We sell pet products online, and owners keep asking for a way to look in on a cat or dog while they are out. We want a small tracked camera robot for the home, driven from a phone over Wi-Fi.

1. Quantity: 100,000 a year.
2. It must fit in a 135 mm cube and weigh at most 650 g, so that it ships as a small parcel.
3. On hard floors and short carpet it must drive at 0.15 m/s or more and turn on the spot. It must cross charger cables up to 4 mm thick.
4. The owner must be able to see ahead and behind, at least 90 degrees wide, in a dark room too.
5. The owner must be able to hear and speak. The robot must notice a pet that walks past in front, and throw a spot of light on the floor for play that is safe for eyes (IEC 60825-1, class 1).
6. One charge must give 6 hours of live picture and half an hour of driving. It must recharge within 10 hours from a 5 V, 2 A USB-C charger with the camera running.
7. Recordings go on a microSD card that the owner changes without tools.
8. It must take a hand leaning on its top with 100 N, and a finger or paw pushing on any lens with 30 N.
9. It must arrive working after a 0.8 m drop in its carton.
10. It is used indoors, in the dry, among shed hair. Hair must not clog the drive, and a jammed track must not burn it out.
11. Our returns desk must be able to change the battery and the tracks with one small screwdriver.

## Design

## What the floor and the paws ask

I budget 567 g, which is 5.56 N, or 2.78 N on each track. The tracks stand 74 mm apart and so do their axles. With rubber at a friction of 0.75:

- Turning on the spot: the soft run leaves the weight under the wheels, which stand in a square. The treads there slip at 45 degrees, so each side needs 0.75 × 2.78/√2 = 1.47 N of drive. At the track's 14.15 mm pitch radius that is 0.021 N m at each sprocket.
- Slipping: 0.75 × 2.78 × 14.15 = 0.030 N m. The floor can ask no more than this.
- Leaning hand: (100 + 5.6)/4 = 26.4 N on each wheel if the hand is central.

## Choices that set the layout

| Question | Taken | Rejected | Why it loses |
|---|---|---|---|
| Seeing both ways | two fixed cameras | one camera on a turning neck | 30 N sideways on a lens 54 mm from the neck puts 1.6 N m on its gears, 14 times what a track drive gives at stall |
| Motors | one inside each track loop | both in the hull | end to end they need 50 mm in a hull 39.4 mm wide; staggered, they take at least 30 mm of length that gears and charger need |
| Reduction | four stages, 72:1 | three stages, 25:1 | 0.8 mN m × 24.8 × 0.73 = 0.0145 N m working, short of the 0.021 for a turn |
| Battery | two 18650 cells in parallel | one cell | about 3.4 hours of picture |
| Its place | crosswise, low in the head | lengthwise in the hull | the pack is 37.4 mm wide, the hull 35.5 mm inside at the deck |

The result is a stack: a narrow hull between two track drives, and on its deck a head with battery, boards and cameras.

## A drive that fits inside a track

Each side has a 130-size motor: 10,000 rpm, 0.8 mN m working, 2.4 mN m at stall. Four spur stages of 12 to 35 teeth, module 0.5, give (35/12)⁴ = 72.4. At 90% a stage, the sprocket gets 0.038 N m working and 0.114 N m at stall. The tracks therefore slip before the motor stalls.

The sprocket turns at 138 rpm unloaded and moves 12 pitches of 7.4 mm a turn, which is 0.20 m/s. With the pack down to 3.3 V this falls to 0.18 m/s. It stays above 0.15 m/s until each track drags with about 1.2 N.

At stall the last gear's teeth carry 114/8.75 = 13 N. The processor reads each motor's current and stops one that draws over 0.6 A for a second; a stalled motor draws 1 A.

The frame's sleeve ends 0.35 mm beyond the track's middle, so the outer bronze bush sits under the wheel load. The idler turns on a headed pin in a gusseted post. Hand load and track pull together are 28 N. They give 28 × 5.95/1.53 = 109 MPa in the pin's 2.5 mm neck, and about 15 MPa at the post's root without its gussets. Cold-worked C10C yields near 300 MPa and ABS near 40, so both bear that.

Hair gets in through the 0.4 mm between a wheel's inner flange and the frame, and would wind round the hub. A fixed collar on the frame therefore stands 5.6 mm deep in each wheel's bore. It keeps 0.5 mm clear of the wheel, so it adds no drag. The idler's collar is notched for two screws. On the outer side only the shroud covers the wheels, 0.7 to 1 mm away.

## Cables under a soft track

The track is stretched by 2%, which pulls each run with about 4 N. A cable under mid-span could push that run up by as much as 2.78 × 74/(4 × 4) = 13 mm if nothing stopped it. A 4 mm cable would already press the lugs against the motor's pocket. A smooth skid on the frame, ramped at both ends, therefore runs 0.5 mm above the lugs and carries the lower run over the cable.

The lowest fixed edges are the rings on the shrouds, about 3 mm above the floor. The tracks reach a cable first and lift them over it.

## Power for six hours and a drive

The pack holds 5.2 Ah × 3.7 V = 19.2 Wh. Driving for half an hour takes 2 × 1.2 W × 0.5 h = 1.2 Wh. I allow 2 W for the head and 80% for conversion, which gives (18.0 × 0.8)/2 = 7.2 hours. In the dark the four white lights add 4 × 60 mA × 3.3 V = 0.8 W, and 14.4/2.8 is only 5.1 hours, so their current must fall to half or less. Cells in parallel need no balancing, and 5 V charges them without boosting.

Charging at 0.8 A takes 5.2/0.8 = 6.5 hours plus the taper. A linear charger would shed (5 − 3.7) × 0.8 = 1.0 W in a small bay, so I use a step-down type. On the cable, the head is fed past the pack, so the charge can end with the camera on.

## A face that sees, hears and plays

Both lenses are 118 degree types, each with two white lights near it. The front lens stands 1.1 mm out of the face, so the face does not cut its view. A heat sensor sits behind a dome of 19 small lenses. The laser is tilted down by 6 degrees and meets the floor 71.6/tan 6° = 0.68 m ahead. It gives 0.2 mW: a module of 0.39 mW would sit right at the limit of class 1, with nothing left for spread, temperature or a fault.

The card's slot lies in the top of the face, right over a push-push socket. A fingernail pushes the card and it rises 4 mm.

A push on the face goes to its two screwed feet and to two ribs in the cap behind its upper edge. A push on the rear lens tips its bracket about the foot's toe: 30 × 12.4/6.7 = 56 N, or 28 N a screw.

## Pieces and processes

At 100,000 a year every plastic piece earns a mould. That asks for 0.6 degrees of draft, even walls and rounded inside corners.

| Pieces | Material | Process |
|---|---|---|
| Cap, head shell, face, ears, shrouds, chassis, bottom cover, track frames, gear covers, motor caps, reflectors, rear bracket, battery clamp | ABS | injection moulded; slides for side openings |
| Sensor dome | HDPE, which passes body heat | injection moulded |
| Pinions, gears, sprockets, idlers, wheel flanges | acetal, which runs on greased steel | injection moulded |
| Tracks | natural rubber, 60 Shore A | compression moulded in one loop |
| Drive axles, idler pins | C10C steel | cold headed, knurled |
| Heat spreader | aluminium 5052-H32, 0.8 mm | stamped |
| Battery pad, speaker gasket | foam | die cut |
| Four circuit boards | FR4 | etched, placed, reflowed |

Motors, pack, cameras, speaker, laser, sensor, connectors, bushes, gear pins and 56 tapping screws are bought.

## Leads, assembly and the returns desk

Nothing electrical crosses a moving joint. Each motor's leads run through a duct in its frame to the base board in the rear bay. The battery lead and one twelve-way loom drop from the head through a funnel, whose collar enters a window in the deck.

Each drive is built on its frame and screwed to the chassis; then the track goes on and the outer wheel flanges snap in. The head is built separately and turned upside down, and the chassis is lowered over its leads. The base board, the bottom cover and the card go in last.

For service, two cover screws, two plugs and four deck screws free the head with its shrouds. The tracks are then open. Each outer flange lets go when the screwdriver pries its four hooks outward. Four more screws free the cap. The leads that cross the battery clamp are then unplugged, and two screws free the clamp. All of these are 2 mm screws for one driver.

## Against the brief

| Need | Verdict |
|---|---|
| 100,000 a year | the processes suit it; mould cavities and cycle times to be worked out; not costed |
| 135 mm cube | met: 114 × 119 × 117 mm |
| 650 g | to be weighed; 567 g is the budget |
| Phone over Wi-Fi | antenna fitted; the radio module isn't drawn yet, and reach and control are to be tested |
| 0.15 m/s | not shown yet: 0.18 m/s at 3.3 V is unloaded. Each track's drag must be measured on hard floor and carpet, and stay under about 1.2 N |
| Turn on the spot | met by calculation on hard floor: 0.021 N m needed, 0.038 there; carpet to be tested |
| 4 mm cables | to be tested |
| View both ways, 90 degrees, in the dark | width met with 118 degree lenses; reach of the lights to be tested |
| Sound, noticing a pet | fitted; range to be tested |
| Class 1 light | to be measured: the laser gives 0.2 mW, about half the limit. Its highest output must stay below 0.39 mW with spread, temperature and a single fault counted; its spot is dimmer for that |
| 6 hours and driving | to be tested; 7.2 hours on my 2 W allowance, but 5.1 with all four lights on until their current is cut |
| 10 hour charge | to be tested; 6.5 hours plus taper |
| Card without tools | met: a pushed card stands 1.4 mm above the sunk field round its slot, in a scoop for the fingernail |
| 100 N on top | idler pins and posts hold a central hand by calculation; a hand off centre and the other pieces in its path to be tested |
| 30 N on a lens | to be tested |
| 0.8 m drop | to be tested; the pack is clamped under foam, and at 50 g it pulls with 47 N. The carton isn't in the model yet, and must give at least 800/50 = 16 mm to hold the fall to that |
| Hair and jams | to be tested with shed hair before release: gears are closed in, collars guard the wheels' inner sides and the current limit guards the motor; hair that gets past the shrouds or the collars can still wind round the wheel hubs, and if it does, the outer flanges' open middles must be covered |
| One screwdriver | met for the battery; for the tracks, prying the flanges' hooks is to be tested |

Some weak spots stay open. Spur gears at 10,000 rpm are loud. Without encoders the robot drifts off a straight line. I must ask you whether owners will put up with either; if not, the first gears need helical teeth and the motors encoders. The open card slot and USB port keep out no water. The pin-outs of processor, image sensors, radio and charger must be checked against their data sheets before the boards are made. The model doesn't hold these pin-outs yet.

design.py (build123d, millimetres) builds the pieces and their assembly, and ends with product, the parts list, where each made piece names the folder of its shop programs. Its other words: bodies: what moves as one, the first standing still; joins: how the copies of a body hold; joints: a tree, each at 0 in the pose drawn; stops: copies that meet at the end of a range; couples: gears, screws, belts and cables; rolls: how it runs on the floor; cables: drawn only; order: each copy with the way it comes from, and how far; show: about six seconds of the product at work; comes_out: pulls right out; along: threaded on before the wire is fixed; yearly: how many are made in a year; spec: the ratings, loads, sizes and flows of such a product; drives: what moves each axis. Part 1 of 3:

FILE: design.py
"""Tracked pet camera robot with a camera at each end. It faces -y; its left side is +x."""

import math
from functools import cache
from itertools import accumulate, cycle

from build123d import *


# Mouldings in general
SHELL = 2.4  # cap and head shell
WALL = 2.0  # feet and clamps
THIN = 1.8  # plates and the face
GAP = 0.2  # between mouldings
SLIP = 0.1  # a side, at spigots and lips
ROOT = 0.6  # inside corners
RIB_ROOT = 0.4  # at ribs and bosses
LEAD = 0.3  # lead-in of bores and spigots
DRAFT = 0.6  # degrees
SLOPE = math.tan(math.radians(DRAFT))
SHUT_OFF = 3.5  # degrees, where the mould's halves shut on each other beside a face
SHUT_SLOPE = math.tan(math.radians(SHUT_OFF))
SCREW, PILOT, CLEAR, BOSS, SINK = 2.0, 1.6, 2.2, 4.4, 4.2  # 2 mm tapping screws
SMALL, SMALL_PILOT, SMALL_CLEAR, SMALL_BOSS, SMALL_SINK = 1.7, 1.35, 1.9, 3.5, 3.6  # 1.7 mm tapping screws
X, Y, Z = Vector(1, 0, 0), Vector(0, 1, 0), Vector(0, 0, 1)
SIDES = (1, -1)

# Cap: three tiers, each a plan (x, y) cut off by a side line (y, z)
SEAM_Z = 62
SEAM_LINE = [(-32.3, 64), (-30.3, 72.5), (-23.8, 81.3), (-12, 88.4), (4, 92.3), (30, 94.8), (62, 95)]
SEAM_CORNER = 2
RIM_PLAN = [(0, -75), (27, -66), (41, -43), (44.1, -31), (46.7, 0), (46.3, 19), (40.8, 36), (25, 50), (0, 55)]
RIM_LINE = [(-43.6, 54), (-43, 62), (-40.5, 73), (-33, 85.5), (-19, 95), (2, 100.5), (28, 102.7), (62, 102)]
STEP_PLAN = [(0, -80), (24, -70), (35.6, -48), (39.6, -31), (42.5, 0), (42.2, 18), (37.3, 33.5), (23, 46.5), (0, 51)]
STEP_LINE = [(-49.1, 54), (-48.5, 62), (-45.8, 75), (-37.3, 89.5), (-21.5, 100.3), (2, 106.5), (28, 108.4), (62, 107.6)]
CROWN_LINE = [(-57.7, 54), (-57.2, 62), (-53, 79.5), (-41, 98), (-21.5, 111), (0, 115.4), (22, 116.7), (48, 115.6)]
CROWN_FOOT = [(0, -85), (25, -74), (30.5, -50), (32, -25), (33, 5), (33, 35), (30, 65), (18, 86), (0, 92)]
CROWN_TOP = [(0, -85), (23, -74), (28, -50), (29, -30), (29.5, -10), (29, 4), (26, 17), (16, 25), (0, 27.5)]
CROWN_ARCH = (62, 54)  # radius across the crown, in front and behind
TIER_Z = (45, 125)  # the heights between which the plans are drafted
TIER_EDGE, CROWN_EDGE = 1.1, 2.5
CROWN_FLAT_Z, CROWN_FLAT_DEPTH = (109.8, 113.6), 0.6
LIP_FROM, LIP_Z, LIP_INSET = 26, (93, 101.2), (2.95, 4.1)

# Head shell
DECK_Z = 35.6
TUB_Z = (33, 97)
TUB_FOOT = [(0, -70), (26, -62), (39.6, -42), (42.3, -30), (42.9, 0), (41.3, 18), (35.7, 33), (21.7, 46), (0, 51)]
TUB_TOP = [(0, -75), (28, -66), (42.5, -43), (45.2, -31), (46.8, 0), (46.3, 19), (40.7, 36), (25, 49.9), (0, 54.9)]
TUB_TUCK = [(6.5, 33), (2.4, 44), (0.5, 55), (0.1, 63)]  # how far the front faces fall back (y) at each height
CHIN_LINE = [(43.3, 35.2), (49.5, 37.3), (53.4, 40.3), (55.2, 45), (56.5, 54), (57.1, 63)]  # how far forward (-y) at the middle, height
CHIN_ROOM = [(42, 37.6), (48.3, 39.5), (51.3, 42), (52.8, 46), (53.6, 54), (53.85, 63)]
CHIN_AXIS, CHIN_HALF, CHIN_CORNER, CHIN_EDGE, TUB_EDGE = 6, 30.8, 9, 2, 2.5
CAP_POSTS = [(34, -26, 79), (29, 27, 87)]  # x, y, the height at which cap and shell meet
BAY_SCREW = (14.6, 33.9)  # its boss takes the rear bracket's screw from above as well
DECK_SCREWS, DECK_PILOT = [(0, -36), (0, 0), *((side * BAY_SCREW[0], BAY_SCREW[1]) for side in SIDES)], 5
EAR_SCREW = (36.5, 17)  # its boss takes a shroud's screw from below as well
SHROUD_SCREWS, SHROUD_PAD_Z, SHROUD_PAD = [(EAR_SCREW[0], -end * EAR_SCREW[1]) for end in SIDES], 42.8, 5.6
LOOM_SLOT_Y, LOOM_SLOT, LOOM_CORNER, COLLAR = 26, (20, 9), 2.5, 1.2

# Face: part of a sphere, seen through a bevelled window
FACE_Z, FACE_R = 58, 53.5
FACE_HALF, FACE_FOOT_Z, FACE_BACK = 21.5, 53.5, -18.5
FACE_SCREW, FACE_STOP_X, FACE_STOP_Z = (24.7, -38), 12, 106.3
WINDOW_IN = (53.7, 17, -1, 66, 6.5)  # radius, half width, lowest and highest elevation, corner
WINDOW_OUT = (57.3, 18.8, -5, 68.3, 7.5)
LENS_Z, LENS_D, LENS_FRONT, LENS_PAD_Y = 64.8, 11.8, -54.2, -49.4
LIGHT_X, LIGHT_Z, LIGHT_D = 10.8, 80.3, 7.5
DOME_D, DOME_TIP = 10, -52
DOME_WALL, LENSLET_R, LENSLETS = (0.7, 1), 4, [(0, 1), (27, 6), (54, 12)]  # wall between and at the lenslets; their tilt and count
SPOT_X, SPOT_Z, SPOT_D = 11.6, 71.6, 3.3
LASER_D, LASER_L, LASER_Y, LASER_DIP = 4, 10, -48.3, 6
MIC_AT, MIC_D, MIC_L, MIC_Y, MIC_HOLE = (-10.3, 60.5), 4.6, 2.6, -51.2, 1.2
RECESS_Y, RECESS_SIZE, RECESS_CORNER, RECESS_DEPTH = -27.6, (27, 11.4), 2.5, 0.3
CARD_AT, CARD_SLOT, SCOOP, SCOOP_Z = (-3.5, -25.7), (11.6, 1.2), (12.6, 2.4, 1.6), 101.7  # the scoop: length, bulge in front and behind
DIMPLE_AT, DIMPLE, DIMPLE_DEPTH = (2, -30.6), (10, 2.4), 0.6
RESET_AT, RESET_D, TONGUE_W, TONGUE_ROOT, TONGUE_SLIT = (9, -26.7), 3, 1.6, -21.3, 0.9
TONGUE_T, GUIDE_SIZE = 0.9, (14.6, 2.6)  # the card's guide: its length, and how far it reaches behind the slot
DOME_EDGE, LIGHT_EDGE = 0.8, 0.4

# Ears
EAR_Z, EAR_R, EAR_X = 66.5, 22.2, 41.8
EAR_RING, EAR_HOLLOW, EAR_FLOOR, EAR_TIP = 13.6, 16.3, 10.6, 15.4  # ring's face, hollow's radius, its floor, dome's tip
EAR_DOME_R, EAR_WALL, EAR_GROOVES, EAR_RIBS = 12, 2, 24, 8
EAR_HOLES, EAR_HOLE = [(0, 1), (4.3, 8), (8.4, 16)], 1.3
EAR_LUG, EAR_LUG_L, EAR_KEY_R, EAR_WIRE_R, EAR_WIRE_D = (4.2, THIN), 7.6, 17.7, 11.5, 7
EAR_LUG_Z, EAR_LEAD, EAR_FLAT = EAR_Z - THIN / 2, 0.7, 0.5
SPEAKER_D, SPEAKER_L, GASKET_W, GASKET_FREE = 28, 7.2, 3.1, 2

# Back of the head
REAR_LENS_Z, REAR_LENS_D, REAR_LENS_FRONT, REAR_RING_D = 58, 14, 53.4, 16.8
REAR_BLEND, REAR_SEAL = 2.2, (17, 7.5)  # the foam sleeve's diameter and free length
REAR_LIGHT_X, REAR_LIGHT_Z, REAR_LIGHT_D = 15, 56, 8
BRACKET_Y, BRACKET_TOE, BRACKET_FOOT_Z = 37, 27, DECK_Z + 2 * DECK_PILOT
REAR_CAMERA_Y, REAR_CAMERA_HOLES = 31, 9.3

# Pods: an arched section (x, radius) swept round a stadium
POD_Y, POD_Z, POD_RIM_Z = 34, 16.3, 16.5
POD_ARCH = [(19.9, 17.7), (21, 20.4), (23.7, 22.7), (29, 24.6), (37, 25.5), (46, 24.5), (52, 22.1), (54.6, 19.4), (55.5, 16.7)]
POD_IN, POD_OUT = POD_ARCH[0][0], POD_ARCH[-1][0]
POD_WALL, POD_ROOM_X, SKIRT_Z = 1.9, 52.7, 4
NOTCH_Z = 39
RING_R, RING_Z, PANEL_DEPTH, PANEL_TOP = 14.2, 17, 1.2, 31.4
RING_EDGE, FRONT_DISH, REAR_DISH, REAR_BUTTON, BUTTON_PROUD = 0.9, 7.8, 8.3, 5, 0.5
FIN, FIN_HEIGHT = [(-16.7, 11), (-11.7, 20), (-7.7, 22.3), (12.8, 23.1), (12.8, 11)], 2

# Tracks and wheels
AXLE_Y, AXLE_Z = 37, 16.5
AXLE_D, AXLE_PLAY, KNURL_D, KNURL_L, PRESS = 3, 0.06, 2.5, 7.5, 0.04  # a knurl's crests stand 0.2 over its size
HUB_FLOOR, HUB_VENT = 1, 1.2  # the axle's ends stop on the floors of their bores
HUB_L = KNURL_L + HUB_FLOOR
TRACK_X, TRACK_W, TRACK_T, WHEEL_R = 37, 28, 1.9, 13.2
STRETCH = 1.02  # of the track on its wheels, which pulls each run with about 4 N
TRACK_Y, TRACK_IN = AXLE_Y / STRETCH, (WHEEL_R + TRACK_T / 2) / STRETCH - TRACK_T / 2
BAR_W, BAR_L, WHEEL_TEETH, STRAIGHT_BARS = 21, 5.6, 12, 10
LUG_W, LUG_H, LUG_L = 20, 1.1, (2.6, 1.6)
FLANGE_R, FLANGE_T, FLANGE_SEAT, WHEEL_BORE, WEB_X, HUB_D = 14.5, 0.9, 2, 10.6, 37.5, 6.4
WHEEL_RIBS, HOOKS, HOOK_R, HOOK_T, HOOK_W, BARB = 8, 4, 8, 1.2, 3.6, 0.6
HOOK_L = TRACK_W / 2 + TRACK_X - WEB_X + 0.25
IDLER_HUB_X, IDLER_D, IDLER_HEAD, IDLER_GRIP = (31.2, 43), 3.5, (6, 1.2), 6.5

# Gear case
PLATE_X, PLATE_R, PLATE_BOTTOM = 19.7, 14.6, 3.2
PLATE_OUT = PLATE_X + THIN
DRUM_X, DRUM_R, DRUM_WALL, CASE_END_Y = 3.5, 13, 1.3, 7
BARREL_Y, BARREL_R = -15.5, 10
MODULE, PINION_TEETH, GEAR_TEETH, SHIFT, BACKLASH, STAGES = 0.5, 12, 35, 0.3, 0.08, 4
CENTRES = MODULE * (PINION_TEETH + GEAR_TEETH) / 2
GEAR_W, PINION_W, GEAR_STEP, GEAR_X, END_PLAY = 2.2, 2.8, 2.6, 7.4, 0.15
PIN_D, PIN_L, RUN = 2, 14, 0.15
GEAR_PINS = [(-AXLE_Y + (k + 1) * CENTRES, GEAR_X + k * GEAR_STEP, 5 + 0.65 * k) for k in range(STAGES - 1)]  # y, gear's x, pin's x
AXLE_X, GEAR_HUB_D, SLEEVE_D, BUSH_D, BUSH_L = 5.4, 4.6, 7.8, 5, 3
SLEEVE_X, POST_X = (AXLE_X + HUB_L + END_PLAY, WEB_X - END_PLAY), IDLER_HUB_X[0] - END_PLAY
IDLER_L = IDLER_HUB_X[1] + END_PLAY - POST_X
GUARD_R, GUARD_T, GUARD_H = 10.2, 1.2, 6  # the fixed collar in each wheel's bore, against hair
GUSSET_R, GUSSET_H, POST_FOOT_R, POST_FOOT_T = 9.5, 8, 10.1, 1.2
SKID, SKID_T, SKID_BEND, SKID_RIBS = [(19.5, 5.75), (23.6, 7.3)], 1.9, 6, (-16, -6.5)  # half of its middle line (y, z)
CASE_SCREWS = [(-AXLE_Y + CENTRES / 2, AXLE_Z + 9.5), (-AXLE_Y + CENTRES / 2, AXLE_Z - 9.5), (16.4, AXLE_Z)]
CASE_SEAT_X, CASE_POST_X = 5.3, 6.6
BRACE_T, BRACE_H, BRACE_OFFSET, BRACE_END_Y = 1.2, 5, 10.4, 5  # ribs in the gear case; the long ones pass over and under the gears
AXLE_L = WEB_X + KNURL_L - AXLE_X - HUB_FLOOR
MOTOR_Y = -AXLE_Y + STAGES * CENTRES
MOTOR_D, MOTOR_FLATS, MOTOR_L, MOTOR_SHAFT, MOTOR_NOSE, MOTOR_TAIL = 20.1, 15.1, 25, 9.4, 6.15, 10  # size 130
MOTOR_POSTS = [(9.4, -8), (-9.4, 8)]
PINION_X, MOTOR_PINION_W, SHAFT_FLAT = 15, 4, 0.6
FRAME_EARS, FRAME_EAR_Z, FRAME_EAR_R, FRAME_EAR_X = (-24, 6), 32.6, 2.95, 18.2
FRAME_SCREW_R = 7.8  # before and behind the idler's post
FRAME_SCREWS = [AXLE_Y - end * FRAME_SCREW_R for end in SIDES]
MOTOR_LEAD, DUCT_D = (20.3, 24.6), 3.2  # y, z of the duct that keeps the motor's leads off the track

# Chassis
NOSE_Y, STRIP_Z, BAY_Y, TAIL_Y, TAIL_T, BAY_Z = -44.5, 30, 21.8, 52, 1.2, 4
USB_AT, USB_HOLE = (-7.2, 26.4), (9.2, 3.5)
SWITCH_AT, SWITCH_HOLE, SWITCH_KNOB, SWITCH_TRAVEL = (4.7, 25.6), (6.8, 4.4), 3.6, 2
CHARGE_AT, CHARGE_HOLE = (11.6, 27), 1.7
BOSS_X = 15.4
COVER_SCREW_X, COVER_SEAT_Z, COVER_T, COVER_FRONT = 14.3, 7.4, 1.6, 20.3
VENTS, VENT, VENT_PITCH, VENT_Y, PROP_X = 5, (11, 1.4), 4, 42, 16.2
PILLARS = [(BOSS_X, FRAME_SCREWS[0], 6.6, COVER_SEAT_Z), (16.5, FRAME_SCREWS[1], 4.4, 13.6)]  # x, y, width, the foot's height
DECK_LEAD = 0.6

ANTENNA_Z = 80

# Battery: two 18650 cells side by side
PACK_L, PACK_W, PACK_H, PACK_Y, PACK_Z = 67.6, 37.4, 18.8, 2.7, 44.8
CLAMP_X, CLAMP_W, PAD_T, PAD_FREE = 36.5, 14, 1.4, 2
PAD_SIZE, PAD_CORNER = (56, 12), 2
CLAMP_Z = PACK_Z + PACK_H + PAD_T
CRADLE_X, BUTTRESS, CLAMP_RIB = (13, 28), (1.4, 7), 5

# Boards
MAIN_Y, MAIN_T, MAIN_Z = -27.6, 1.2, 76
MAIN_OUTLINE = [(23, -20.2), (23, 15), (16, 22), (10.7, 24.9), (-4.5, 24.9), (-6, 24), (-12, 24), (-16, 22), (-23, 15), (-23, -20.2)]
MAIN_HOLES = [(19, 3), (-19, 3), (19, -17), (-19, -17)]
CAMERA_HOLES = [(9.3, LENS_Z - MAIN_Z), (-9.3, LENS_Z - MAIN_Z)]
SOC_AT, SOC_SIZE, SOC_H = (0, 1.5), 10, 0.9
SPREADER_T, SPREADER_W, SPREADER_RISE, SPREADER_HALF, SPREADER_END = 0.8, 12, 3.4, 14.4, 22.6
LIGHT_Y, LIGHT_T = -39, 1.0
DOME_CENTRE = LIGHT_Y - DOME_TIP - DOME_D / 2
LIGHT_OUTLINE = [
    (15.7, -11.8), (15.7, 4.5), (9.5, 10), (-9.5, 10), (-15.7, 4.5), (-15.7, -4.2), (-8, -4.2), (-8, -6.8), (8.3, -6.8), (8.3, -11.8),
]
LIGHT_HOLES = [(5.9, 5.4), (-5.9, 5.4)]
REAR_LIGHT_Y = 44
REAR_OUTLINE = [(20, -10.5), (20, 10.5), (-20, 10.5), (-20, -10.5)]
REAR_HOLES, REAR_LENS_HOLE = [(11.5, 6.8), (-11.5, 6.8)], 14.6
USB_SHELL = (8.94, 3.16)
BASE_Y, BASE_Z, BASE_T = 37, USB_AT[1] + USB_SHELL[1] / 2, 1.2  # the receptacle lies against the board's underside
BASE_HALF = [(11.4, -11.2), (11.4, -0.6), (17.3, -0.6), (17.3, 5.3), (13.8, 5.3), (13.8, 13.4)]
BASE_OUTLINE = BASE_HALF + [(-x, y) for x, y in BASE_HALF[::-1]]
BASE_HOLES = [(side * 14.4, 2.3) for side in SIDES]
BOARD_CORNER = 0.8
USB_Y, SWITCH_Y, KNOB_TIP = 48.3, 48.1, 54.2
# Hirose DM3AT: its size, and from the middle of its lands to the card's middle line, to its mouth and to the latched card's end
CARD_SOCKET, CARD_OFFSET, SOCKET_MOUTH, CARD_END = (13.85, 15.95, 1.68), 0.4, 8.1, 9.7
CARD, CARD_SOCKET_AT = (11, 15, 0.8), (-CARD_AT[0] - CARD_OFFSET, 16.2)
CARD_LIFT, GUIDE_Z = CARD_AT[1] - CARD[2] / 2 - MAIN_Y - MAIN_T, MAIN_Z + MAIN_OUTLINE[3][1] + GAP
CHARGE_LED_AT, RESET_Y, RESET_TIP = (12, 10.3), 22.4, 2.1
FLAT_SOCKET_AT, COAX_SOCKET_AT = (0, -10.5), (20, 12.6)
# Sockets by their use: board, kind, place and turn on the board, and whether underneath it
# Only leads with the same pin-out share a kind: microphone and speaker have spare ways, so that each fits its own socket alone.
SOCKETS = {
    "left motor": ("base", "Two-way", (8.2, -8.2), 0, True),
    "right motor": ("base", "Two-way", (-8.2, -8.2), 0, True),
    "battery": ("base", "Battery", (-5.3, -2.4), 180, True),
    "base loom": ("base", "Twelve-way", (3.6, 4.2), 0, True),
    "head loom": ("main", "Twelve-way", (-14.4, -6), 0, False),
    "laser": ("main", "Two-way", (11.5, -6), 0, False),
    "microphone": ("main", "Three-way", (18.5, -6), 0, False),
    "speaker": ("main", "Four-way", (-19, 12.2), 0, False),
    "to rear lights": ("main", "Two-way", (-12, 12.2), 0, False),
    "to front lights": ("main", "Six-way", (-17, -11.4), 180, False),
    "front lights": ("light", "Six-way", (0, -4), 0, True),
    "rear lights": ("rear", "Two-way", (-17, 0), 90, True),
}
# JST SH and XH: pitch, length over the end pins, width, height, height with the plug, wall, the body's offset from its place
SH, XH = (1, 3, 2.9, 4.25, 6.3, 0.45, 0.45), (2.5, 4.9, 5.75, 7, 9.8, 0.8, -0.5)
KINDS = {"Two-way": (2, SH), "Three-way": (3, SH), "Four-way": (4, SH), "Six-way": (6, SH), "Twelve-way": (12, SH), "Battery": (3, XH)}


def peg(foot, way, d, length):
    """A drafted post or core pin, d across at its tip."""
    return Solid.make_cone(d / 2 + length * SLOPE, d / 2, length, Plane(foot, z_dir=way))


def rod(foot, way, d, length):
    return Solid.make_cylinder(d / 2, length, Plane(foot, z_dir=way))


def bore(mouth, way, d, depth, lead=LEAD, slope=0.0):
    """A hole with a lead-in at its mouth."""
    line = Wire.make_polygon([(0, 0, 0), (d / 2 + lead, 0, 0), (d / 2, 0, lead), (d / 2 - depth * slope, 0, depth), (0, 0, depth)])
    return Plane(mouth, z_dir=way) * Solid.revolve(Face(line), 360, Axis.Z)


def pilot(mouth, way, d, depth):
    """A drafted hole for a tapping screw or a pin."""
    return bore(mouth, way, d, depth, slope=SLOPE)


def block(x, y, z):
    """The box between three pairs of coordinates."""
    return Solid.make_box(*(abs(b - a) for a, b in (x, y, z)), Plane((min(x), min(y), min(z))))


def rib(foot, way, across, size, length, slope=SLOPE):
    """A drafted rib or pocket; size is its section at the tip, the first of the two along across."""
    ends = [(0, 2 * length * slope), (length, 0)]
    return Solid.make_loft([
        Wire.make_rect(size[0] + more, size[1] + more, Plane(Vector(foot) + way * at, across, way)) for at, more in ends
    ], ruled=True)


def inside_corners(part, where=lambda p: True):
    """The edges at which two faces meet in a sharp hollow; where picks among them by their middles."""
    sides = {}
    for face in part.faces():
        for edge in face.edges():
            sides.setdefault(edge, []).append((face, edge))
    corners = []
    for (first, edge), (second, _) in (pair for pair in sides.values() if len(pair) == 2):
        if where(middle := edge @ 0.5):
            a, b = first.normal_at(middle), second.normal_at(middle)
            if a.get_angle(b) > 20 and a.cross(b).dot(edge % 0.5) < 0:
                corners.append(edge)
    return ShapeList(corners)


def ball(r):
    """A sphere about the middle of the face, with its poles at the ears."""
    return Plane((0, 0, FACE_Z), x_dir=(0, 1, -1), z_dir=X) * Solid.make_sphere(r)


def plan(points, z, inset=0.0):
    """A closed outline at height z through points and their mirror images, drawn in by inset."""
    ring = [Vector(x, y, z) for x, y in points] + [Vector(-x, y, z) for x, y in points[-2:0:-1]]
    curve = Edge.make_spline(ring, periodic=True)
    knots = [0, *accumulate((b - a).length for a, b in zip(ring, ring[1:] + ring[:1]))]
    spots = [(a + (b - a) * k / 3) / knots[-1] for a, b in zip(knots, knots[1:]) for k in range(3)]
    moved = [curve @ t + Z.cross(curve % t) * inset for t in spots]
    return Wire([Edge.make_spline(moved, periodic=True, parameters=list(range(len(spots) + 1)))])


def stations(points, count=16):
    """Even steps along a side line (y, z), each with its outward normal."""
    curve = Edge.make_spline([(0, y, z) for y, z in points])
    return [(curve @ (k / count), X.cross(curve % (k / count))) for k in range(count + 1)]


def drum(points, inset):
    """A plan, drafted upward."""
    lean = (TIER_Z[1] - TIER_Z[0]) * SLOPE * 0.6
    return Solid.make_loft([plan(points, TIER_Z[0], inset - lean), plan(points, TIER_Z[1], inset + lean)], ruled=True)


@cache
def tier(level, inset):
    """The rim (level 0) or the step above it."""
    outline, line = ((RIM_PLAN, RIM_LINE), (STEP_PLAN, STEP_LINE))[level]
    points = [((p - n * inset).Y, (p - n * inset).Z) for p, n in stations(line)]
    with BuildPart() as part:
        with BuildSketch(Plane.YZ):
            with BuildLine():
                Spline(*points)
                Polyline(points[-1], (points[-1][0], points[0][1]), points[0])
            make_face()
        extrude(amount=60, both=True)
        add(drum(outline, inset), mode=Mode.INTERSECT)
    return part.part


def crown(inset):
    arches, spine = [], stations(CROWN_LINE)
    for k, (p, n) in enumerate(spine):
        r = CROWN_ARCH[0] + (CROWN_ARCH[1] - CROWN_ARCH[0]) * k / (len(spine) - 1)
        ends = [p - n * r + (n * math.cos(a) + X * math.sin(a)) * (r - inset) for a in (-0.75, 0, 0.75)]
        arches.append(Wire([Edge.make_three_point_arc(*ends), Edge.make_line(ends[2], ends[0])]))
    with BuildPart() as part:
        add(Solid.make_loft(arches))
        add(
            Solid.make_loft([plan(CROWN_FOOT, TIER_Z[0], inset * 1.2), plan(CROWN_TOP, TIER_Z[1], inset * 1.2)], ruled=True),
            mode=Mode.INTERSECT,
        )
        if not inset:
            dome = part.faces().sort_by(lambda f: f.center().Z - f.center().Y)[-1]
            fillet([e for e in dome.edges() if (e @ 0.5).Z > SEAM_Z], CROWN_EDGE)
    return part.part


@cache
def helmet(inset):
    """The cap's outer body, or what lies inset under its skin."""
    with BuildPart() as part:
        add(tier(0, inset))
        add(tier(1, inset))
        add(crown(inset))
    return part.part


@cache
def above_seam():
    """All that lies on the cap's side of the seam."""
    (y, z), end = SEAM_LINE[0], SEAM_LINE[-1]
    with BuildPart() as part:
        with BuildSketch(Plane.YZ):
            with BuildLine():
                side = Spline(*SEAM_LINE)
                TangentArc((y - SEAM_CORNER, SEAM_Z), (y, z), tangent=(1, 0))
                Polyline(end, (100, end[1]), (100, 160), (-100, 160), (-100, SEAM_Z), (y - SEAM_CORNER, SEAM_Z))
            make_face()
        extrude(amount=100, both=True)
    return part.part


@cache
def window(grow=0.0):
    """The bevelled opening round the face."""
    def ring(r, half, low, high, corner):
        low, high = math.radians(low) * FACE_R - grow, math.radians(high) * FACE_R + grow
        corners = [
            (half + grow - corner, high - corner), (corner - half - grow, high - corner), (corner - half - grow, low + corner),
            (half + grow - corner, low + corner),
        ]
        arcs = [[Vector(u, v) + Vector(corner, 0).rotate(Axis.Z, 90 * k + 22.5 * i) for i in range(5)] for k, (u, v) in enumerate(corners)]
        flat = [p for a, b in zip(arcs, arcs[1:] + arcs[:1]) for p in (*a, *(a[-1] + (b[0] - a[-1]) * i / 8 for i in range(1, 8)))]
        return [Vector(p.X, -math.sqrt(r * r - p.X**2), 0).rotate(Axis.X, -math.degrees(p.Y / FACE_R)) for p in flat]

    inner, outer = ring(*WINDOW_IN), ring(*WINDOW_OUT)
    way = (-Y).rotate(Axis.X, -(WINDOW_IN[2] + WINDOW_IN[3]) / 2)
    deep, proud = ([p + (q - p) * t for p, q in zip(inner, outer)] for t in (-0.2, 1.5))
    rings = [[p - way * (p.dot(way) - 38) for p in deep], deep, proud, [p - way * (p.dot(way) - 66) for p in proud]]
    steps = [0, *accumulate((q - p).length for p, q in zip(inner, inner[1:] + inner[:1]))]
    return Pos(0, 0, FACE_Z) * Solid.make_loft([Wire([Edge.make_spline(r, periodic=True, parameters=steps)]) for r in rings], ruled=True)


def tucked(front, back, inset):
    """What lies behind a front face of the head shell, which tucks in toward the pods."""
    points = [(front + y + inset, z) for y, z in TUB_TUCK]
    with BuildPart() as part:
        with BuildSketch(Plane.YZ):
            with BuildLine():
                Spline(*points)
                Polyline(points[-1], (points[-1][0], 110), (back, 110), (back, points[0][1]), points[0])
            make_face()
        extrude(amount=60, both=True)
    return part.part


def chin(inset):
    share = inset / SHELL
    axis = CHIN_AXIS * (1 - share)
    line = [(2 * axis + r + (q - r) * share, z + (h - z) * share) for (r, z), (q, h) in zip(CHIN_LINE, CHIN_ROOM)]
    with BuildPart() as part:
        with BuildSketch(Plane.YZ):
            with BuildLine():
                Spline(*line)
                Polyline(line[-1], (axis, line[-1][1]), (axis, line[0][1]), line[0])
            make_face()
        revolve(axis=Axis((0, axis, 0), Z))
        with BuildSketch(Plane.XZ.offset(36)) as shield:
            half, low = CHIN_HALF - inset, line[0][1] - 1
            Polygon((half - 1.2, low), (half, 66), (-half, 66), (1.2 - half, low), align=None)
            fillet(shield.vertices().group_by(Axis.Y)[0], CHIN_CORNER - inset)
        extrude(amount=30, mode=Mode.INTERSECT)
        if not inset:
            cheek = part.faces().filter_by(GeomType.REVOLUTION)[0]
            fillet([e for e in cheek.edges() if line[0][1] + 0.01 < (e @ 0.5).Z < SEAM_Z and abs((e @ 0.5).X) > 1], CHIN_EDGE)
    return part.part


@cache
def pod(grow=0.0):
    """The outer body of the left pod, grown or shrunk."""
    curve = Edge.make_spline([(x, 0, r) for x, r in POD_ARCH])
    arch = [curve @ (k / 12) + (curve % (k / 12)).cross(Y) * grow for k in range(13)]
    arch = [(p.X, POD_Z + p.Z) for p in arch]
    with BuildPart() as part:
        with BuildSketch(Plane.XZ.offset(POD_Y)) as section:
            with BuildLine():
                Spline(*arch)
                Polyline(arch[-1], (arch[-1][0], POD_Z), (arch[0][0], POD_Z), arch[0])
            make_face()
        extrude(amount=-2 * POD_Y)
        for side in SIDES:
            end = section.sketch.moved(Pos(0, POD_Y + side * POD_Y, 0))
            revolve(end.faces(), Axis((0, side * POD_Y, POD_Z), (-side, 0, 0)), 90)
    return part.part


def ear_pad(inset):
    """The flat inner face behind the left ear, drafted."""
    x = EAR_X - THIN * inset / SHELL
    top = EAR_Z + EAR_R + GAP + inset
    with BuildPart() as part:
        with BuildSketch(Plane.YZ.offset(30)):
            with BuildLine():
                r = top - EAR_Z
                ThreePointArc((r, EAR_Z + 1), (0, top), (-r, EAR_Z + 1))
                Polyline((-r, EAR_Z + 1), (-r - 1, 30), (r + 1, 30), (r, EAR_Z + 1))
            make_face()
        extrude(amount=25)
        split(bisect_by=Plane((x, 0, top), z_dir=(1, 0, -SLOPE)))
    return part.part


@cache
def tub(inset):
    """The head shell's outer body, or what lies inset inside its skin."""
    with BuildPart() as part:
        add(Solid.make_loft([plan(TUB_FOOT, TUB_Z[0] - 1, inset), plan(TUB_TOP, TUB_Z[1], inset)], ruled=True))
        add(tucked(RIM_LINE[1][0], 70, inset), mode=Mode.INTERSECT)
        if not inset:
            fillet([e for e in part.edges() if e.bounding_box().size.Z > 20], TUB_EDGE)
        with BuildPart() as step:
            add(Solid.make_loft([plan(STEP_PLAN, TUB_Z[0] - 1, inset + 1.6), plan(STEP_PLAN, SEAM_Z + 0.5, inset - 0.2)], ruled=True))
            add(tucked(STEP_LINE[1][0], -33, inset), mode=Mode.INTERSECT)
            if not inset:
                fillet([e for e in step.edges() if e.bounding_box().size.Z > 20 and (e @ 0.5).Y < -40], TIER_EDGE)
        add(chin(inset))
        split(bisect_by=Plane.XY.offset(DECK_Z + inset))
        hollows = [pod(GAP + inset), *([ear_pad(inset)] if inset else [])]
        add(hollows + [h.mirror(Plane.YZ) for h in hollows], mode=Mode.SUBTRACT)
    return part.part


def make_cap():
    posts = [(side * x, y, z) for x, y, z in CAP_POSTS for side in SIDES]
    with BuildPart() as room:
        add(helmet(SHELL))
        # A spherical land that backs the window, and a thicker skirt at the back
        land = (ball(FACE_R + 2.6) - ball(FACE_R + GAP)) & block((-FACE_HALF - 1, FACE_HALF + 1), (-70, FACE_BACK + 1.5), (FACE_Z, 120))
        skirt = rib((0, LIP_FROM + 20, LIP_Z[1]), -Z, X, (120, 40), LIP_Z[1] - LIP_Z[0]) - drum(RIM_PLAN, LIP_INSET[1])
        add([land, skirt], mode=Mode.SUBTRACT)
        # Four screw posts
        add([peg((x, y, 115), -Z, 2 * SCREW, 115 - z) for x, y, z in posts], mode=Mode.SUBTRACT)
        # Two ribs with a lead-in take a push on the face at its upper edge
        for side in SIDES:
            at = Vector(side * FACE_STOP_X, FACE_BACK + GAP + 3.5, FACE_STOP_Z)
            sections = [(5, 1.4, 7 + 10 * SLOPE), (0, 1.29, 7), (-2.5, 1.2, 5)]
            add(Solid.make_loft([Wire.make_rect(x, y, Plane(at + Z * z)) for z, x, y in sections], ruled=True), mode=Mode.SUBTRACT)
    with BuildPart() as rim:
        # The skirt runs on below the seam as a lip, and the posts reach down to the shell's
        add(Solid.make_loft([plan(RIM_PLAN, LIP_Z[0] - 1, LIP_INSET[0]), plan(RIM_PLAN, LIP_Z[1], LIP_INSET[0] - 0.3)], ruled=True))
        add(block((-60, 60), (LIP_FROM - 1, 60), (LIP_Z[0] - 0.5, 110)), mode=Mode.INTERSECT)
        add([above_seam(), *(rod((x, y, z - 1), Z, 6, 20) for x, y, z in posts)])
    with BuildPart() as cap:
        add(helmet(0))
        add([room.part, window()], mode=Mode.SUBTRACT)
        add(rim.part, mode=Mode.INTERSECT)
        add([pilot(at, Z, PILOT, 14) for at in posts], mode=Mode.SUBTRACT)
        brows = [tier(level, 0).edges().sort_by(lambda e: (e @ 0.5).Z)[-1] for level in (0, 1)]
        fillet([e for e in cap.edges() if e.length > 30 and min(brow.distance_to(e @ 0.5) for brow in brows) < 0.01], TIER_EDGE)
        # The corners under the three tiers are rounded
        corners = inside_corners(cap.part, lambda p: abs(p.X) > FACE_HALF + 2 or p.Y > 0).filter_by(lambda e: e.length > 50)
        fillet([e for e in corners if room.part.shell().distance_to(e @ 0.5) < 0.01], SHELL / 2)
        # A shallow flat on the back of the crown, which runs out to the sides
        lean = (CROWN_TOP[-1][1] - CROWN_FOOT[-1][1]) / (TIER_Z[1] - TIER_Z[0])
        low, high = ((CROWN_FOOT[-1][1] + lean * (z - TIER_Z[0]) - CROWN_FLAT_DEPTH, z) for z in CROWN_FLAT_Z)
        with BuildSketch(Plane.YZ):
            Polygon(low, (low[0] + 2, low[1]), (high[0] + 0.2, high[1] + 2), high, align=None)
        extrude(amount=15, both=True, mode=Mode.SUBTRACT)
    return cap.part


def loom_way(*sections):
    """The way of the leads from head to chassis, through sections (height, how much wider a side)."""
    with BuildPart() as way:
        for z, grow in sections:
            with BuildSketch(Plane.XY.offset(z)):
                with Locations((0, LOOM_SLOT_Y)):
                    RectangleRounded(LOOM_SLOT[0] + 2 * grow, LOOM_SLOT[1] + 2 * grow, LOOM_CORNER + grow)
        loft(ruled=True)
    return way.part


def make_head_shell():
    floor = DECK_Z + SHELL
    with BuildPart() as shell:
        add(tub(0))
        # The raised ring round the rear lens, blended into the wall
        with BuildSketch(Plane.XY.offset(REAR_LENS_Z)):
            with BuildLine():
                brim, base = (REAR_RING_D / 2 - 0.2, REAR_LENS_FRONT), (REAR_RING_D / 2 + REAR_BLEND, REAR_LENS_FRONT - REAR_BLEND)
                RadiusArc(brim, base, -2 * REAR_BLEND)
                Polyline(base, (0, base[1]), (0, brim[1]), brim)
            make_face()
        revolve(axis=Axis((0, 0, REAR_LENS_Z), Y))
        add(tub(SHELL), mode=Mode.SUBTRACT)
        add([above_seam(), window()], mode=Mode.SUBTRACT)
        # The room's corners are rounded, up to where they run out at the chin and behind the ears
        corners = inside_corners(shell.part, lambda p: p.Z < SEAM_Z if p.Y > 0 else p.Y > -40 or abs(p.X) > CHIN_HALF - SHELL)
        fillet([e for e in corners if tub(SHELL).shell().distance_to(e @ 0.5) < 0.01], SHELL / 2)
        # Bosses and the battery's cradle, which rise from the floor
        with BuildPart():
            for side in SIDES:
                add([peg((side * x, y, DECK_Z), Z, 7, z + 1.2 - DECK_Z) for x, y, z in CAP_POSTS])
                for x, y, z in ((*FACE_SCREW, FACE_FOOT_Z), (*BAY_SCREW, BRACKET_FOOT_Z), (CLAMP_X, PACK_Y, CLAMP_Z)):
                    add(peg((side * x, y, DECK_Z), Z, BOSS - GAP, z - DECK_Z))
                add(rib((side * BAY_SCREW[0], BRACKET_TOE + 0.8, DECK_Z), Z, X, (6, 1.2), BRACKET_FOOT_Z - DECK_Z))
                add(rib((side * (CLAMP_X + 2.8), PACK_Y, DECK_Z), Z, X, (3, 1.4), CLAMP_Z - GAP - DECK_Z))
                for x, y in SHROUD_SCREWS:
                    add([
                        peg((side * x, y, DECK_Z), Z, BOSS - GAP, EAR_LUG_Z - DECK_Z),
                        rib((side * (x + 2.8), y, DECK_Z), Z, X, (3, 1.4), EAR_LUG_Z - 0.6 - DECK_Z),
                        peg((side * x, y, DECK_Z), Z, SHROUD_PAD + 2.8, SHROUD_PAD_Z + 1.8 - DECK_Z),
                    ])
                add([rib((side * x, PACK_Y, DECK_Z), Z, X, (1.2, PACK_W - 6), PACK_Z - DECK_Z) for x in CRADLE_X])
                for y in (PACK_Y + end * (PACK_W + BUTTRESS[1] + 2 * GAP) / 2 for end in SIDES):
                    add(rib((side * CRADLE_X[1], y, DECK_Z), Z, X, BUTTRESS, PACK_Z + 11 - DECK_Z))
            add([peg((x, y, DECK_Z), Z, BOSS, DECK_PILOT + THIN) for x, y in DECK_SCREWS[:2]])
            add([pod(GAP + SHELL / 2), pod(GAP + SHELL / 2).mirror(Plane.YZ)], mode=Mode.SUBTRACT)
            split(bisect_by=Plane.XY.offset(floor - 1))
        # A funnel takes the plugs; its tapered collar finds the deck's window and keeps the leads out of the joint
        add(loom_way((DECK_Z - THIN, COLLAR - 0.5), (DECK_Z, COLLAR)))
        holes = [loom_way((DECK_Z - THIN, 0), (floor - 1, SLIP), (floor, 1))]
        holes += [pilot((x, y, DECK_Z), Z, PILOT, DECK_PILOT) for x, y in DECK_SCREWS]
        for side in SIDES:
            out = X * side
            for x, y, z in CAP_POSTS:
                holes += [
                    peg((side * x, y, DECK_Z), Z, SINK + GAP, z - 1.6 - DECK_Z), rod((side * x, y, z - 2), Z, CLEAR, 3),
                    bore((side * x, y, z + 1.2), -Z, 2 * SCREW + GAP, 1.2),
                ]
            for x, y, z, depth in ((*FACE_SCREW, FACE_FOOT_Z, 9), (*BAY_SCREW, BRACKET_FOOT_Z, DECK_PILOT), (CLAMP_X, PACK_Y, CLAMP_Z, 15)):
                holes.append(pilot((side * x, y, z), -Z, PILOT, depth))
            for x, y in SHROUD_SCREWS:
                holes += [peg((side * x, y, SHROUD_PAD_Z - 3), Z, SHROUD_PAD + GAP, 3), pilot((side * x, y, SHROUD_PAD_Z), Z, PILOT, 4.8)]
                holes.append(pilot((side * x, y, EAR_LUG_Z), -Z, PILOT, 15))
            # The ear's seat, with a hole for its key and tapered windows for its lugs
            seat = Vector(side * EAR_X, 0, EAR_Z)
            holes += [peg(seat + out * 8, -out, 2 * (EAR_R + GAP), 8), bore(seat + Z * EAR_KEY_R, -out, CLEAR, 3.5)]
            for _, y in SHROUD_SCREWS:
                ends = [(seat + Y * y, 2 * GAP + 2 * LEAD), (seat + Y * y - out * SHELL, 2 * GAP)]
                holes.append(Solid.make_loft([Wire.make_rect(EAR_LUG[0] + more, EAR_LUG[1] + more, Plane(at, Y, X)) for at, more in ends]))
            holes.append(peg((side * REAR_LIGHT_X, 56, REAR_LIGHT_Z), -Y, REAR_LIGHT_D, 11))
        # The speaker's plug passes behind the left ear
        holes.append(bore(Vector(EAR_X, 0, EAR_Z) + Vector(0, 0.7, 0.7) * EAR_WIRE_R, -X, EAR_WIRE_D, 3.5, 0.6))
        holes.append(peg((0, 56, REAR_LENS_Z), -Y, REAR_LENS_D + GAP, 9))
        add(holes, mode=Mode.SUBTRACT)
        # The corners of the ears' seats, and the roots of the cradle and of the boss between its ribs, are rounded
        fillet(inside_corners(shell.part, lambda p: abs(abs(p.X) - EAR_X) < 0.01).filter_by(GeomType.CIRCLE), THIN / 2)
        fillet(inside_corners(shell.part, lambda p: abs(p.X) < CRADLE_X[1] + 1 and abs(p.Y - PACK_Y) < PACK_W / 2 - 2), RIB_ROOT)
    return shell.part


def frame_room(grow=0.0):
    """The opening in a shroud's inner wall that the track frame fills."""
    with BuildPart() as room:
        with BuildSketch(Plane.YZ.offset(POD_IN - 2)):
            with Locations((0, AXLE_Z)):
                SlotCenterToCenter(2 * AXLE_Y, 2 * (PLATE_R + GAP + grow))
        extrude(amount=4.6 + grow)
        # The notches for the frame's ears widen downward
        wide = 2 * (FRAME_EAR_R + GAP + grow - (NOTCH_Z - FRAME_EAR_Z) * SHUT_SLOPE)
        add([rib((POD_IN + 0.4, y, AXLE_Z), Z, X, (3.6 + 2 * grow, wide), NOTCH_Z - AXLE_Z, SHUT_SLOPE) for y in FRAME_EARS])
    return room.part


def make_shroud():
    """The left shroud; the rings on its side imitate hubs."""
    panel, hubs = POD_OUT - PANEL_DEPTH, [(-AXLE_Y, RING_Z), (AXLE_Y, RING_Z)]
    with BuildPart() as rings:
        with BuildSketch(Plane.YZ.offset(POD_OUT)):
            with Locations(*hubs):
                Circle(RING_R)
        extrude(amount=POD_ROOM_X - POD_OUT)
        fillet(rings.edges().group_by(Axis.X)[-1], RING_EDGE)
    with BuildPart() as shroud:
        add(pod())
        split(bisect_by=Plane.XY.offset(POD_RIM_Z))
        # The sunk panel between the rings, and the skirt below it
        with BuildSketch(Plane.YZ.offset(panel)):
            with Locations((0, PANEL_TOP / 2)):
                Rectangle(2 * AXLE_Y - 10, PANEL_TOP)
        extrude(amount=2, mode=Mode.SUBTRACT)
        with BuildSketch(Plane.YZ.offset(panel)):
            with Locations((0, (SKIRT_Z + RING_Z) / 2)):
                Rectangle(2 * AXLE_Y, RING_Z - SKIRT_Z)
        extrude(amount=POD_ROOM_X - panel)
        add(rings.part)
        with BuildPart(mode=Mode.SUBTRACT):
            add(pod(-POD_WALL))
            add(block((TRACK_X, POD_OUT), (-AXLE_Y - RING_R - 0.5, AXLE_Y + RING_R + 0.5), (0, POD_RIM_Z)))
            split(bisect_by=Plane((POD_ROOM_X, 0, 2 * AXLE_Z), z_dir=(-1, 0, -SLOPE)))
        fillet(inside_corners(shroud.part, lambda p: p.X < POD_ROOM_X + GAP and p.Z > RING_Z + 1), POD_WALL)
        add(frame_room(), mode=Mode.SUBTRACT)
        # The fin on the panel
        with BuildPart():
            with BuildSketch(Plane.YZ.offset(panel)) as fin:
                Polygon(*FIN[::-1], align=None)
                fillet(fin.vertices().sort_by(Axis.X)[1:3], 4)
            extrude(amount=FIN_HEIGHT, taper=25)
            split(bisect_by=Plane((panel, FIN[-1][0] - 1, 0), z_dir=(-1, -FIN_HEIGHT / (FIN[-1][0] - FIN[0][0]), 0)))
        # A dish in the front ring; a shallow one with a raised button in the rear ring
        front, rear = (Plane((POD_OUT, *hub), z_dir=-X) for hub in hubs)
        with Locations(front):
            Cone(FRONT_DISH, FRONT_DISH - 1.5, 1.3, align=(Align.CENTER, Align.CENTER, Align.MIN), mode=Mode.SUBTRACT)
        fillet(shroud.edges(Select.LAST).filter_by(GeomType.CIRCLE).filter_by(lambda e: e.radius < RING_R / 1.5), 1.5)
        with Locations(rear):
            Cone(REAR_DISH, REAR_DISH - 0.4, 0.8, align=(Align.CENTER, Align.CENTER, Align.MIN), mode=Mode.SUBTRACT)
        with Locations(rear.offset(-BUTTON_PROUD)):
            Cone(REAR_BUTTON - 0.3, REAR_BUTTON, BUTTON_PROUD + 0.8, align=(Align.CENTER, Align.CENTER, Align.MIN))
        brims = shroud.edges().filter_by(GeomType.CIRCLE).filter_by(lambda e: e.arc_center.Y > 0 and e.arc_center.X > POD_OUT - 0.01)
        fillet([e for e in brims if e.radius < RING_R / 1.5], 0.6)
        # Two spigots that locate it under the head
        add([peg((x, y, SHROUD_PAD_Z - 2), Z, SHROUD_PAD, 2) for x, y in SHROUD_SCREWS])
        add([
            hole
            for x, y in SHROUD_SCREWS
            for hole in (rod((x, y, SHROUD_PAD_Z - 4), Z, SINK, 2), rod((x, y, SHROUD_PAD_Z - 3), Z, CLEAR, 3))
        ], mode=Mode.SUBTRACT)
        # The cap's screws are reached through its roof
        add([rod((x, y, DECK_Z), Z, SINK + 0.6, 8) for x, y, _ in CAP_POSTS], mode=Mode.SUBTRACT)
    return shroud.part


def make_left_shroud():
    return make_shroud()


def make_right_shroud():
    with BuildPart() as shroud:
        add(make_shroud())
        mirror(about=Plane.YZ, mode=Mode.REPLACE)
    return shroud.part

def make_ear():
    """Along z from its seat in the head shell."""
    groove_r, shoulder = EAR_R - 1.1, EAR_RING - 3.4
    inner = EAR_FLOOR - EAR_WALL
    with BuildPart() as ear:
        with BuildSketch(Plane.XZ):
            with BuildLine():
                flank = ThreePointArc((EAR_R, 0), (EAR_R - 0.32, shoulder / 2), (groove_r, shoulder))
                TangentArc(flank @ 1, (EAR_HOLLOW + 1.4, EAR_RING), tangent=flank % 1)
                TangentArc((EAR_HOLLOW + 1.4, EAR_RING), (EAR_HOLLOW, EAR_RING - 0.9), tangent=(-1, 0))
                Polyline((EAR_HOLLOW, EAR_RING - 0.9), (EAR_HOLLOW - 0.8, EAR_FLOOR), (EAR_DOME_R, EAR_FLOOR))
                TangentArc((0, EAR_TIP), (EAR_DOME_R, EAR_FLOOR), tangent=(1, 0))
                Line((0, EAR_TIP), (0, EAR_TIP - EAR_WALL))
                TangentArc((0, EAR_TIP - EAR_WALL), (EAR_DOME_R - 0.5, inner), tangent=(1, 0))
                Polyline(
                    (EAR_DOME_R - 0.5, inner), (EAR_HOLLOW + 0.6, inner), (EAR_HOLLOW + 1.1, shoulder + 1), (groove_r - 2, shoulder + 1),
                    (groove_r - 1.2, 0), (EAR_R, 0),
                )
            make_face()
        revolve(axis=Axis.Z)
        # The foot leads into the seat and clears its rounded corner
        chamfer(ear.edges().filter_by(GeomType.CIRCLE).group_by(Axis.Z)[0].sort_by(SortBy.RADIUS)[-1], EAR_LEAD)
        # A flat underneath, which faces the pod, keeps the gate's vestige clear of the seat
        split(bisect_by=Plane((0, EAR_FLAT - EAR_R, EAR_LEAD), z_dir=(0, 1, -SLOPE)))
        # Grooves that run out toward the shoulder
        with PolarLocations(0, EAR_GROOVES, start_angle=180 / EAR_GROOVES):
            add(Solid.make_cone(1.35, 1.1, shoulder - 0.8, Plane((groove_r + 1.3, 0, 0))), mode=Mode.SUBTRACT)
        # Round-backed ribs from the dome to the ring
        arches = [
            Edge.make_spline([(r, w, EAR_FLOOR - 0.5), (r, 0, top), (r, -w, EAR_FLOOR - 0.5)])
            for r, w, top in ((10.2, 2, EAR_RING - 0.4), (EAR_HOLLOW + 0.1, 1, EAR_RING - 1.2))
        ]
        fins = [Wire([arch, Edge.make_line(arch @ 1, arch @ 0)]) for arch in arches]
        with PolarLocations(0, EAR_RIBS):
            add(Solid.make_loft(fins, ruled=True))
        for r, count in EAR_HOLES:
            with PolarLocations(r, count, start_angle=180 / count):
                add(peg((0, 0, EAR_TIP + 1), -Z, EAR_HOLE, EAR_TIP + 1 - inner), mode=Mode.SUBTRACT)
        # Two lugs reach through the seat and are screwed down inside the head; a key; the speaker's seat
        root = shoulder + 1.3
        for side in SIDES:
            add(rib((side * EAR_SCREW[1], 0, root), -Z, X, EAR_LUG, root + EAR_LUG_L))
            add(rib((side * (EAR_SCREW[1] + 2.5), 0, root), -Z, X, (2, 1.2), root))
            add(rod((side * EAR_SCREW[1], -THIN, EAR_SCREW[0] - EAR_X), Y, CLEAR, 2 * THIN), mode=Mode.SUBTRACT)
        chamfer(ear.edges().group_by(Axis.Z)[0], LEAD)
        add([peg((0, EAR_KEY_R, root), -Z, 2.4, root), rib((0, EAR_KEY_R + 2, root), -Z, X, (1.6, 1.6), root)])
        add(peg((0, EAR_KEY_R, 0), -Z, CLEAR - GAP, 1.6))
        add(rod((0, 0, inner), -Z, SPEAKER_D + 3.8, 2.6) - bore((0, 0, inner - 2.6), Z, SPEAKER_D + GAP, 2.6))
    return ear.part


def recess_prism(grow=0.0):
    """The outline of the field round the card's slot and the reset button."""
    with BuildPart() as part:
        with BuildSketch(Plane.XY.offset(FACE_Z + 30)):
            with Locations((0, RECESS_Y)):
                RectangleRounded(RECESS_SIZE[0] + 2 * grow, RECESS_SIZE[1] + 2 * grow, RECESS_CORNER + grow)
        extrude(amount=50)
    return part.part


def keyhole(grow, back):
    """The reset button and its tongue, which ends at y = back, grown at the sides."""
    with BuildPart() as part:
        with BuildSketch(Plane.XY.offset(FACE_Z + 30)):
            with Locations(RESET_AT):
                Circle(RESET_D / 2 + grow)
                Rectangle(TONGUE_W + 2 * grow, back - RESET_AT[1], align=(Align.CENTER, Align.MIN))
        extrude(amount=50)
    return part.part


def card_way():
    """The card's slot, and over it a scoop for a fingernail that leads the card in."""
    def lens(z, long, end, front, back):
        x, y = CARD_AT
        left, right = ([(x + side * long / 2, y + way * end / 2, z) for way in SIDES] for side in (-1, 1))
        return Wire([
            Edge.make_three_point_arc(left[0], (x, y + back, z), right[0]), Edge.make_line(*right),
            Edge.make_three_point_arc(right[1], (x, y - front, z), left[1]), Edge.make_line(*left[::-1]),
        ])

    (long, wide), (mouth, front, back) = CARD_SLOT, SCOOP
    throat = (long, wide, wide / 2 + 0.02, wide / 2 + 0.02)
    sections = [lens(SCOOP_Z - 3, *throat), lens(SCOOP_Z, *throat), lens(SCOOP_Z + 1.2, mouth - 0.4, wide + 0.1, front - 0.1, back - 0.3)]
    return Solid.make_loft([*sections, lens(SCOOP_Z + 5, mouth, wide + 0.3, front + 0.5, back + 0.6)], ruled=True)


def foot(x, y, z, front, back, inner, outer):
    """A drafted foot that runs along y from front to back, with an open slot for the screw at x, y."""
    way = Y * math.copysign(1, back - front)
    sole = rib(
        ((inner + outer) / 2, front, z + WALL / 2), way, X, (abs(outer - inner), WALL - 2 * SLOPE * abs(back - y)), abs(back - front),
    )
    return sole - rod((x, y, z - 1), Z, CLEAR, 4) - rib((x, back + way.Y, z + WALL / 2), -way, X, (CLEAR, 4), abs(back - y) + 1)


def make_face_panel():
    lights = [(side * LIGHT_X, LIGHT_Z, LIGHT_D) for side in SIDES] + [(0, LIGHT_Z, DOME_D + 0.4)]
    main = [(x, MAIN_Z + z) for x, z in MAIN_HOLES]
    small = [(x, LIGHT_Z + z) for x, z in LIGHT_HOLES]
    front = -FACE_R - 2
    with BuildPart() as face:
        add(ball(FACE_R) - ball(FACE_R - THIN))
        add(block((-FACE_HALF, FACE_HALF), (front, FACE_BACK), (FACE_FOOT_Z - GAP, 120)), mode=Mode.INTERSECT)
        # Sockets, posts and feet behind it
        with BuildPart():
            sockets = [(x, z, d + 2.2, LIGHT_Y - 1) for x, z, d in lights]
            sockets.append((0, LENS_Z, LENS_D + 3.6, LENS_PAD_Y))
            sockets.append((*MIC_AT, MIC_D + 2.6, MIC_Y + MIC_L))
            sockets.append((-SPOT_X, SPOT_Z + 0.4, LASER_D + 3.6, LASER_Y + 6))
            sockets += [(x, z, BOSS - GAP, MAIN_Y) for x, z in main] + [(x, z, SMALL_BOSS, LIGHT_Y) for x, z in small]
            add([peg((x, front, z), Y, d, end - front) for x, z, d, end in sockets])
            x, y = FACE_SCREW
            add([foot(side * x, y, FACE_FOOT_Z, front, y + 3, side * (FACE_HALF - 2), side * (x + 2.8)) for side in SIDES])
            # A guide closes the room over the card's socket, and a wedge under the button reaches to its switch
            guide = (CARD_AT[0], GUIDE_SIZE[0], GUIDE_Z, CARD_AT[1] + GUIDE_SIZE[1])
            wedge = (RESET_AT[0], TONGUE_W - 2 * GAP, MAIN_Z + RESET_Y + RESET_TIP + SLIP, RESET_AT[1] + RESET_D / 2)
            add([rib((x, end - 8, z + 4), Y, X, (wide, 8), 8) for x, wide, z, end in (guide, wedge)])
            add(ball(FACE_R - THIN / 3), mode=Mode.INTERSECT)
        holes = [peg((x, front, z), Y, d, LIGHT_Y - front) for x, z, d in lights]
        holes += [peg((0, front, LENS_Z), Y, LENS_D + GAP, LENS_PAD_Y - front)]
        holes += [rod((side * SPOT_X, front, SPOT_Z), Y, SPOT_D, 9) for side in SIDES]
        holes += [rod((MIC_AT[0], front, MIC_AT[1]), Y, MIC_HOLE, 6), bore((MIC_AT[0], MIC_Y + MIC_L, MIC_AT[1]), -Y, MIC_D, MIC_L)]
        # The laser's socket has a sloping roof that aims it at the floor
        ends = [
            (LASER_Y, LASER_D + 0.1, SPOT_Z),
            (LASER_Y + 7, LASER_D + 0.1 + 7.4 * math.tan(math.radians(LASER_DIP)), SPOT_Z + 3.3 * math.tan(math.radians(LASER_DIP))),
        ]
        holes.append(Solid.make_loft([Wire.make_circle(d / 2, Plane((-SPOT_X, y, z), X, Y)) for y, d, z in ends], ruled=True))
        holes += [pilot((x, MAIN_Y, z), -Y, PILOT, 12) for x, z in main] + [pilot((x, LIGHT_Y, z), -Y, SMALL_PILOT, 4.5) for x, z in small]
        add(holes, mode=Mode.SUBTRACT)
        # Rounded lips round the dome and the lights
        skin = face.faces().filter_by(GeomType.SPHERE).sort_by(lambda f: f.radius)[-1]
        lips = [[e for w in skin.inner_wires().sort_by_distance((x, -FACE_R, z))[:1] for e in w.edges()] for x, z, _ in lights]
        fillet(lips[0] + lips[1], LIGHT_EDGE)
        fillet(lips[2], DOME_EDGE)
        # Room for the main board's top corner
        with BuildSketch(Plane((0, MAIN_Y - GAP, MAIN_Z), -X, Y)):
            Polygon(*[(x, y + GAP - 0.05) for x, y in MAIN_OUTLINE[2:8]], align=None)
        extrude(amount=6, mode=Mode.SUBTRACT)
        # A sunk field with the card's slot, a dimple, and the reset button on a tongue that is thinned from below
        add([recess_prism() - ball(FACE_R - RECESS_DEPTH), card_way()], mode=Mode.SUBTRACT)
        with BuildSketch(on_face(*DIMPLE_AT, RECESS_DEPTH + DIMPLE_DEPTH)):
            long, wide = DIMPLE
            for way, mode in zip(SIDES, (Mode.ADD, Mode.INTERSECT)):
                with Locations((0, way * (long**2 - wide**2) / (4 * wide))):
                    Circle((long**2 + wide**2) / (4 * wide), mode=mode)
        extrude(amount=3, dir=Z, mode=Mode.SUBTRACT)
        add(keyhole(TONGUE_SLIT, TONGUE_ROOT) - keyhole(0, TONGUE_ROOT), mode=Mode.SUBTRACT)
        relief = rib((RESET_AT[0], FACE_BACK, FACE_Z + 45), -Y, X, (TONGUE_W + TONGUE_SLIT, 10), FACE_BACK - wedge[3])
        add(relief & ball(FACE_R - RECESS_DEPTH - TONGUE_T), mode=Mode.SUBTRACT)
    return face.part


def on_face(x, y, depth=0.0):
    """The plane that touches the top of the face above x, y, sunk by depth."""
    out = Vector(x, y, math.sqrt(FACE_R**2 - x * x - y * y)) / FACE_R
    return Plane(Vector(0, 0, FACE_Z) + out * (FACE_R - depth), x_dir=Y.cross(out), z_dir=out)


def make_sensor_dome():
    """Along z from the light board. Each lenslet inside it brings one zone of the room to a focus at the dome's centre."""
    r = DOME_D / 2
    hollow, crest = (r - wall for wall in DOME_WALL)
    with BuildPart() as dome:
        with BuildSketch(Plane.XZ):
            with BuildLine():
                TangentArc((0, DOME_CENTRE + r), (r, DOME_CENTRE), tangent=(1, 0))
                Polyline((r, DOME_CENTRE), (r + 0.12, 1), (r + 0.9, 1), (r + 0.9, 0), (hollow + 0.1, 0), (hollow, DOME_CENTRE))
                TangentArc((0, DOME_CENTRE + hollow), (hollow, DOME_CENTRE), tangent=(1, 0))
                Line((0, DOME_CENTRE + hollow), (0, DOME_CENTRE + r))
            make_face()
        revolve(axis=Axis.Z)
        lenslet = Solid.make_sphere(LENSLET_R, Plane((0, 0, crest + LENSLET_R), Z, X)) & rod((0, 0, 0), Z, 2.8, r - 0.3)
        for tilt, count in LENSLETS:
            with PolarLocations(0, count):
                add(Pos(0, 0, DOME_CENTRE) * Rot(0, tilt, 0) * lenslet)
    return dome.part


def make_reflector():
    """Along z from the light board."""
    r, high = LIGHT_D / 2 - SLIP - 0.04, 7.2
    with BuildPart() as reflector:
        with BuildSketch(Plane.XZ):
            Polygon((2.2, 0), (r + 0.7, 0), (r + 0.7, 1), (r + 0.04, 1), (r - 0.04, high), (r - 0.5, high), (2.27, high - 1.4), align=None)
        revolve(axis=Axis.Z)
    return reflector.part
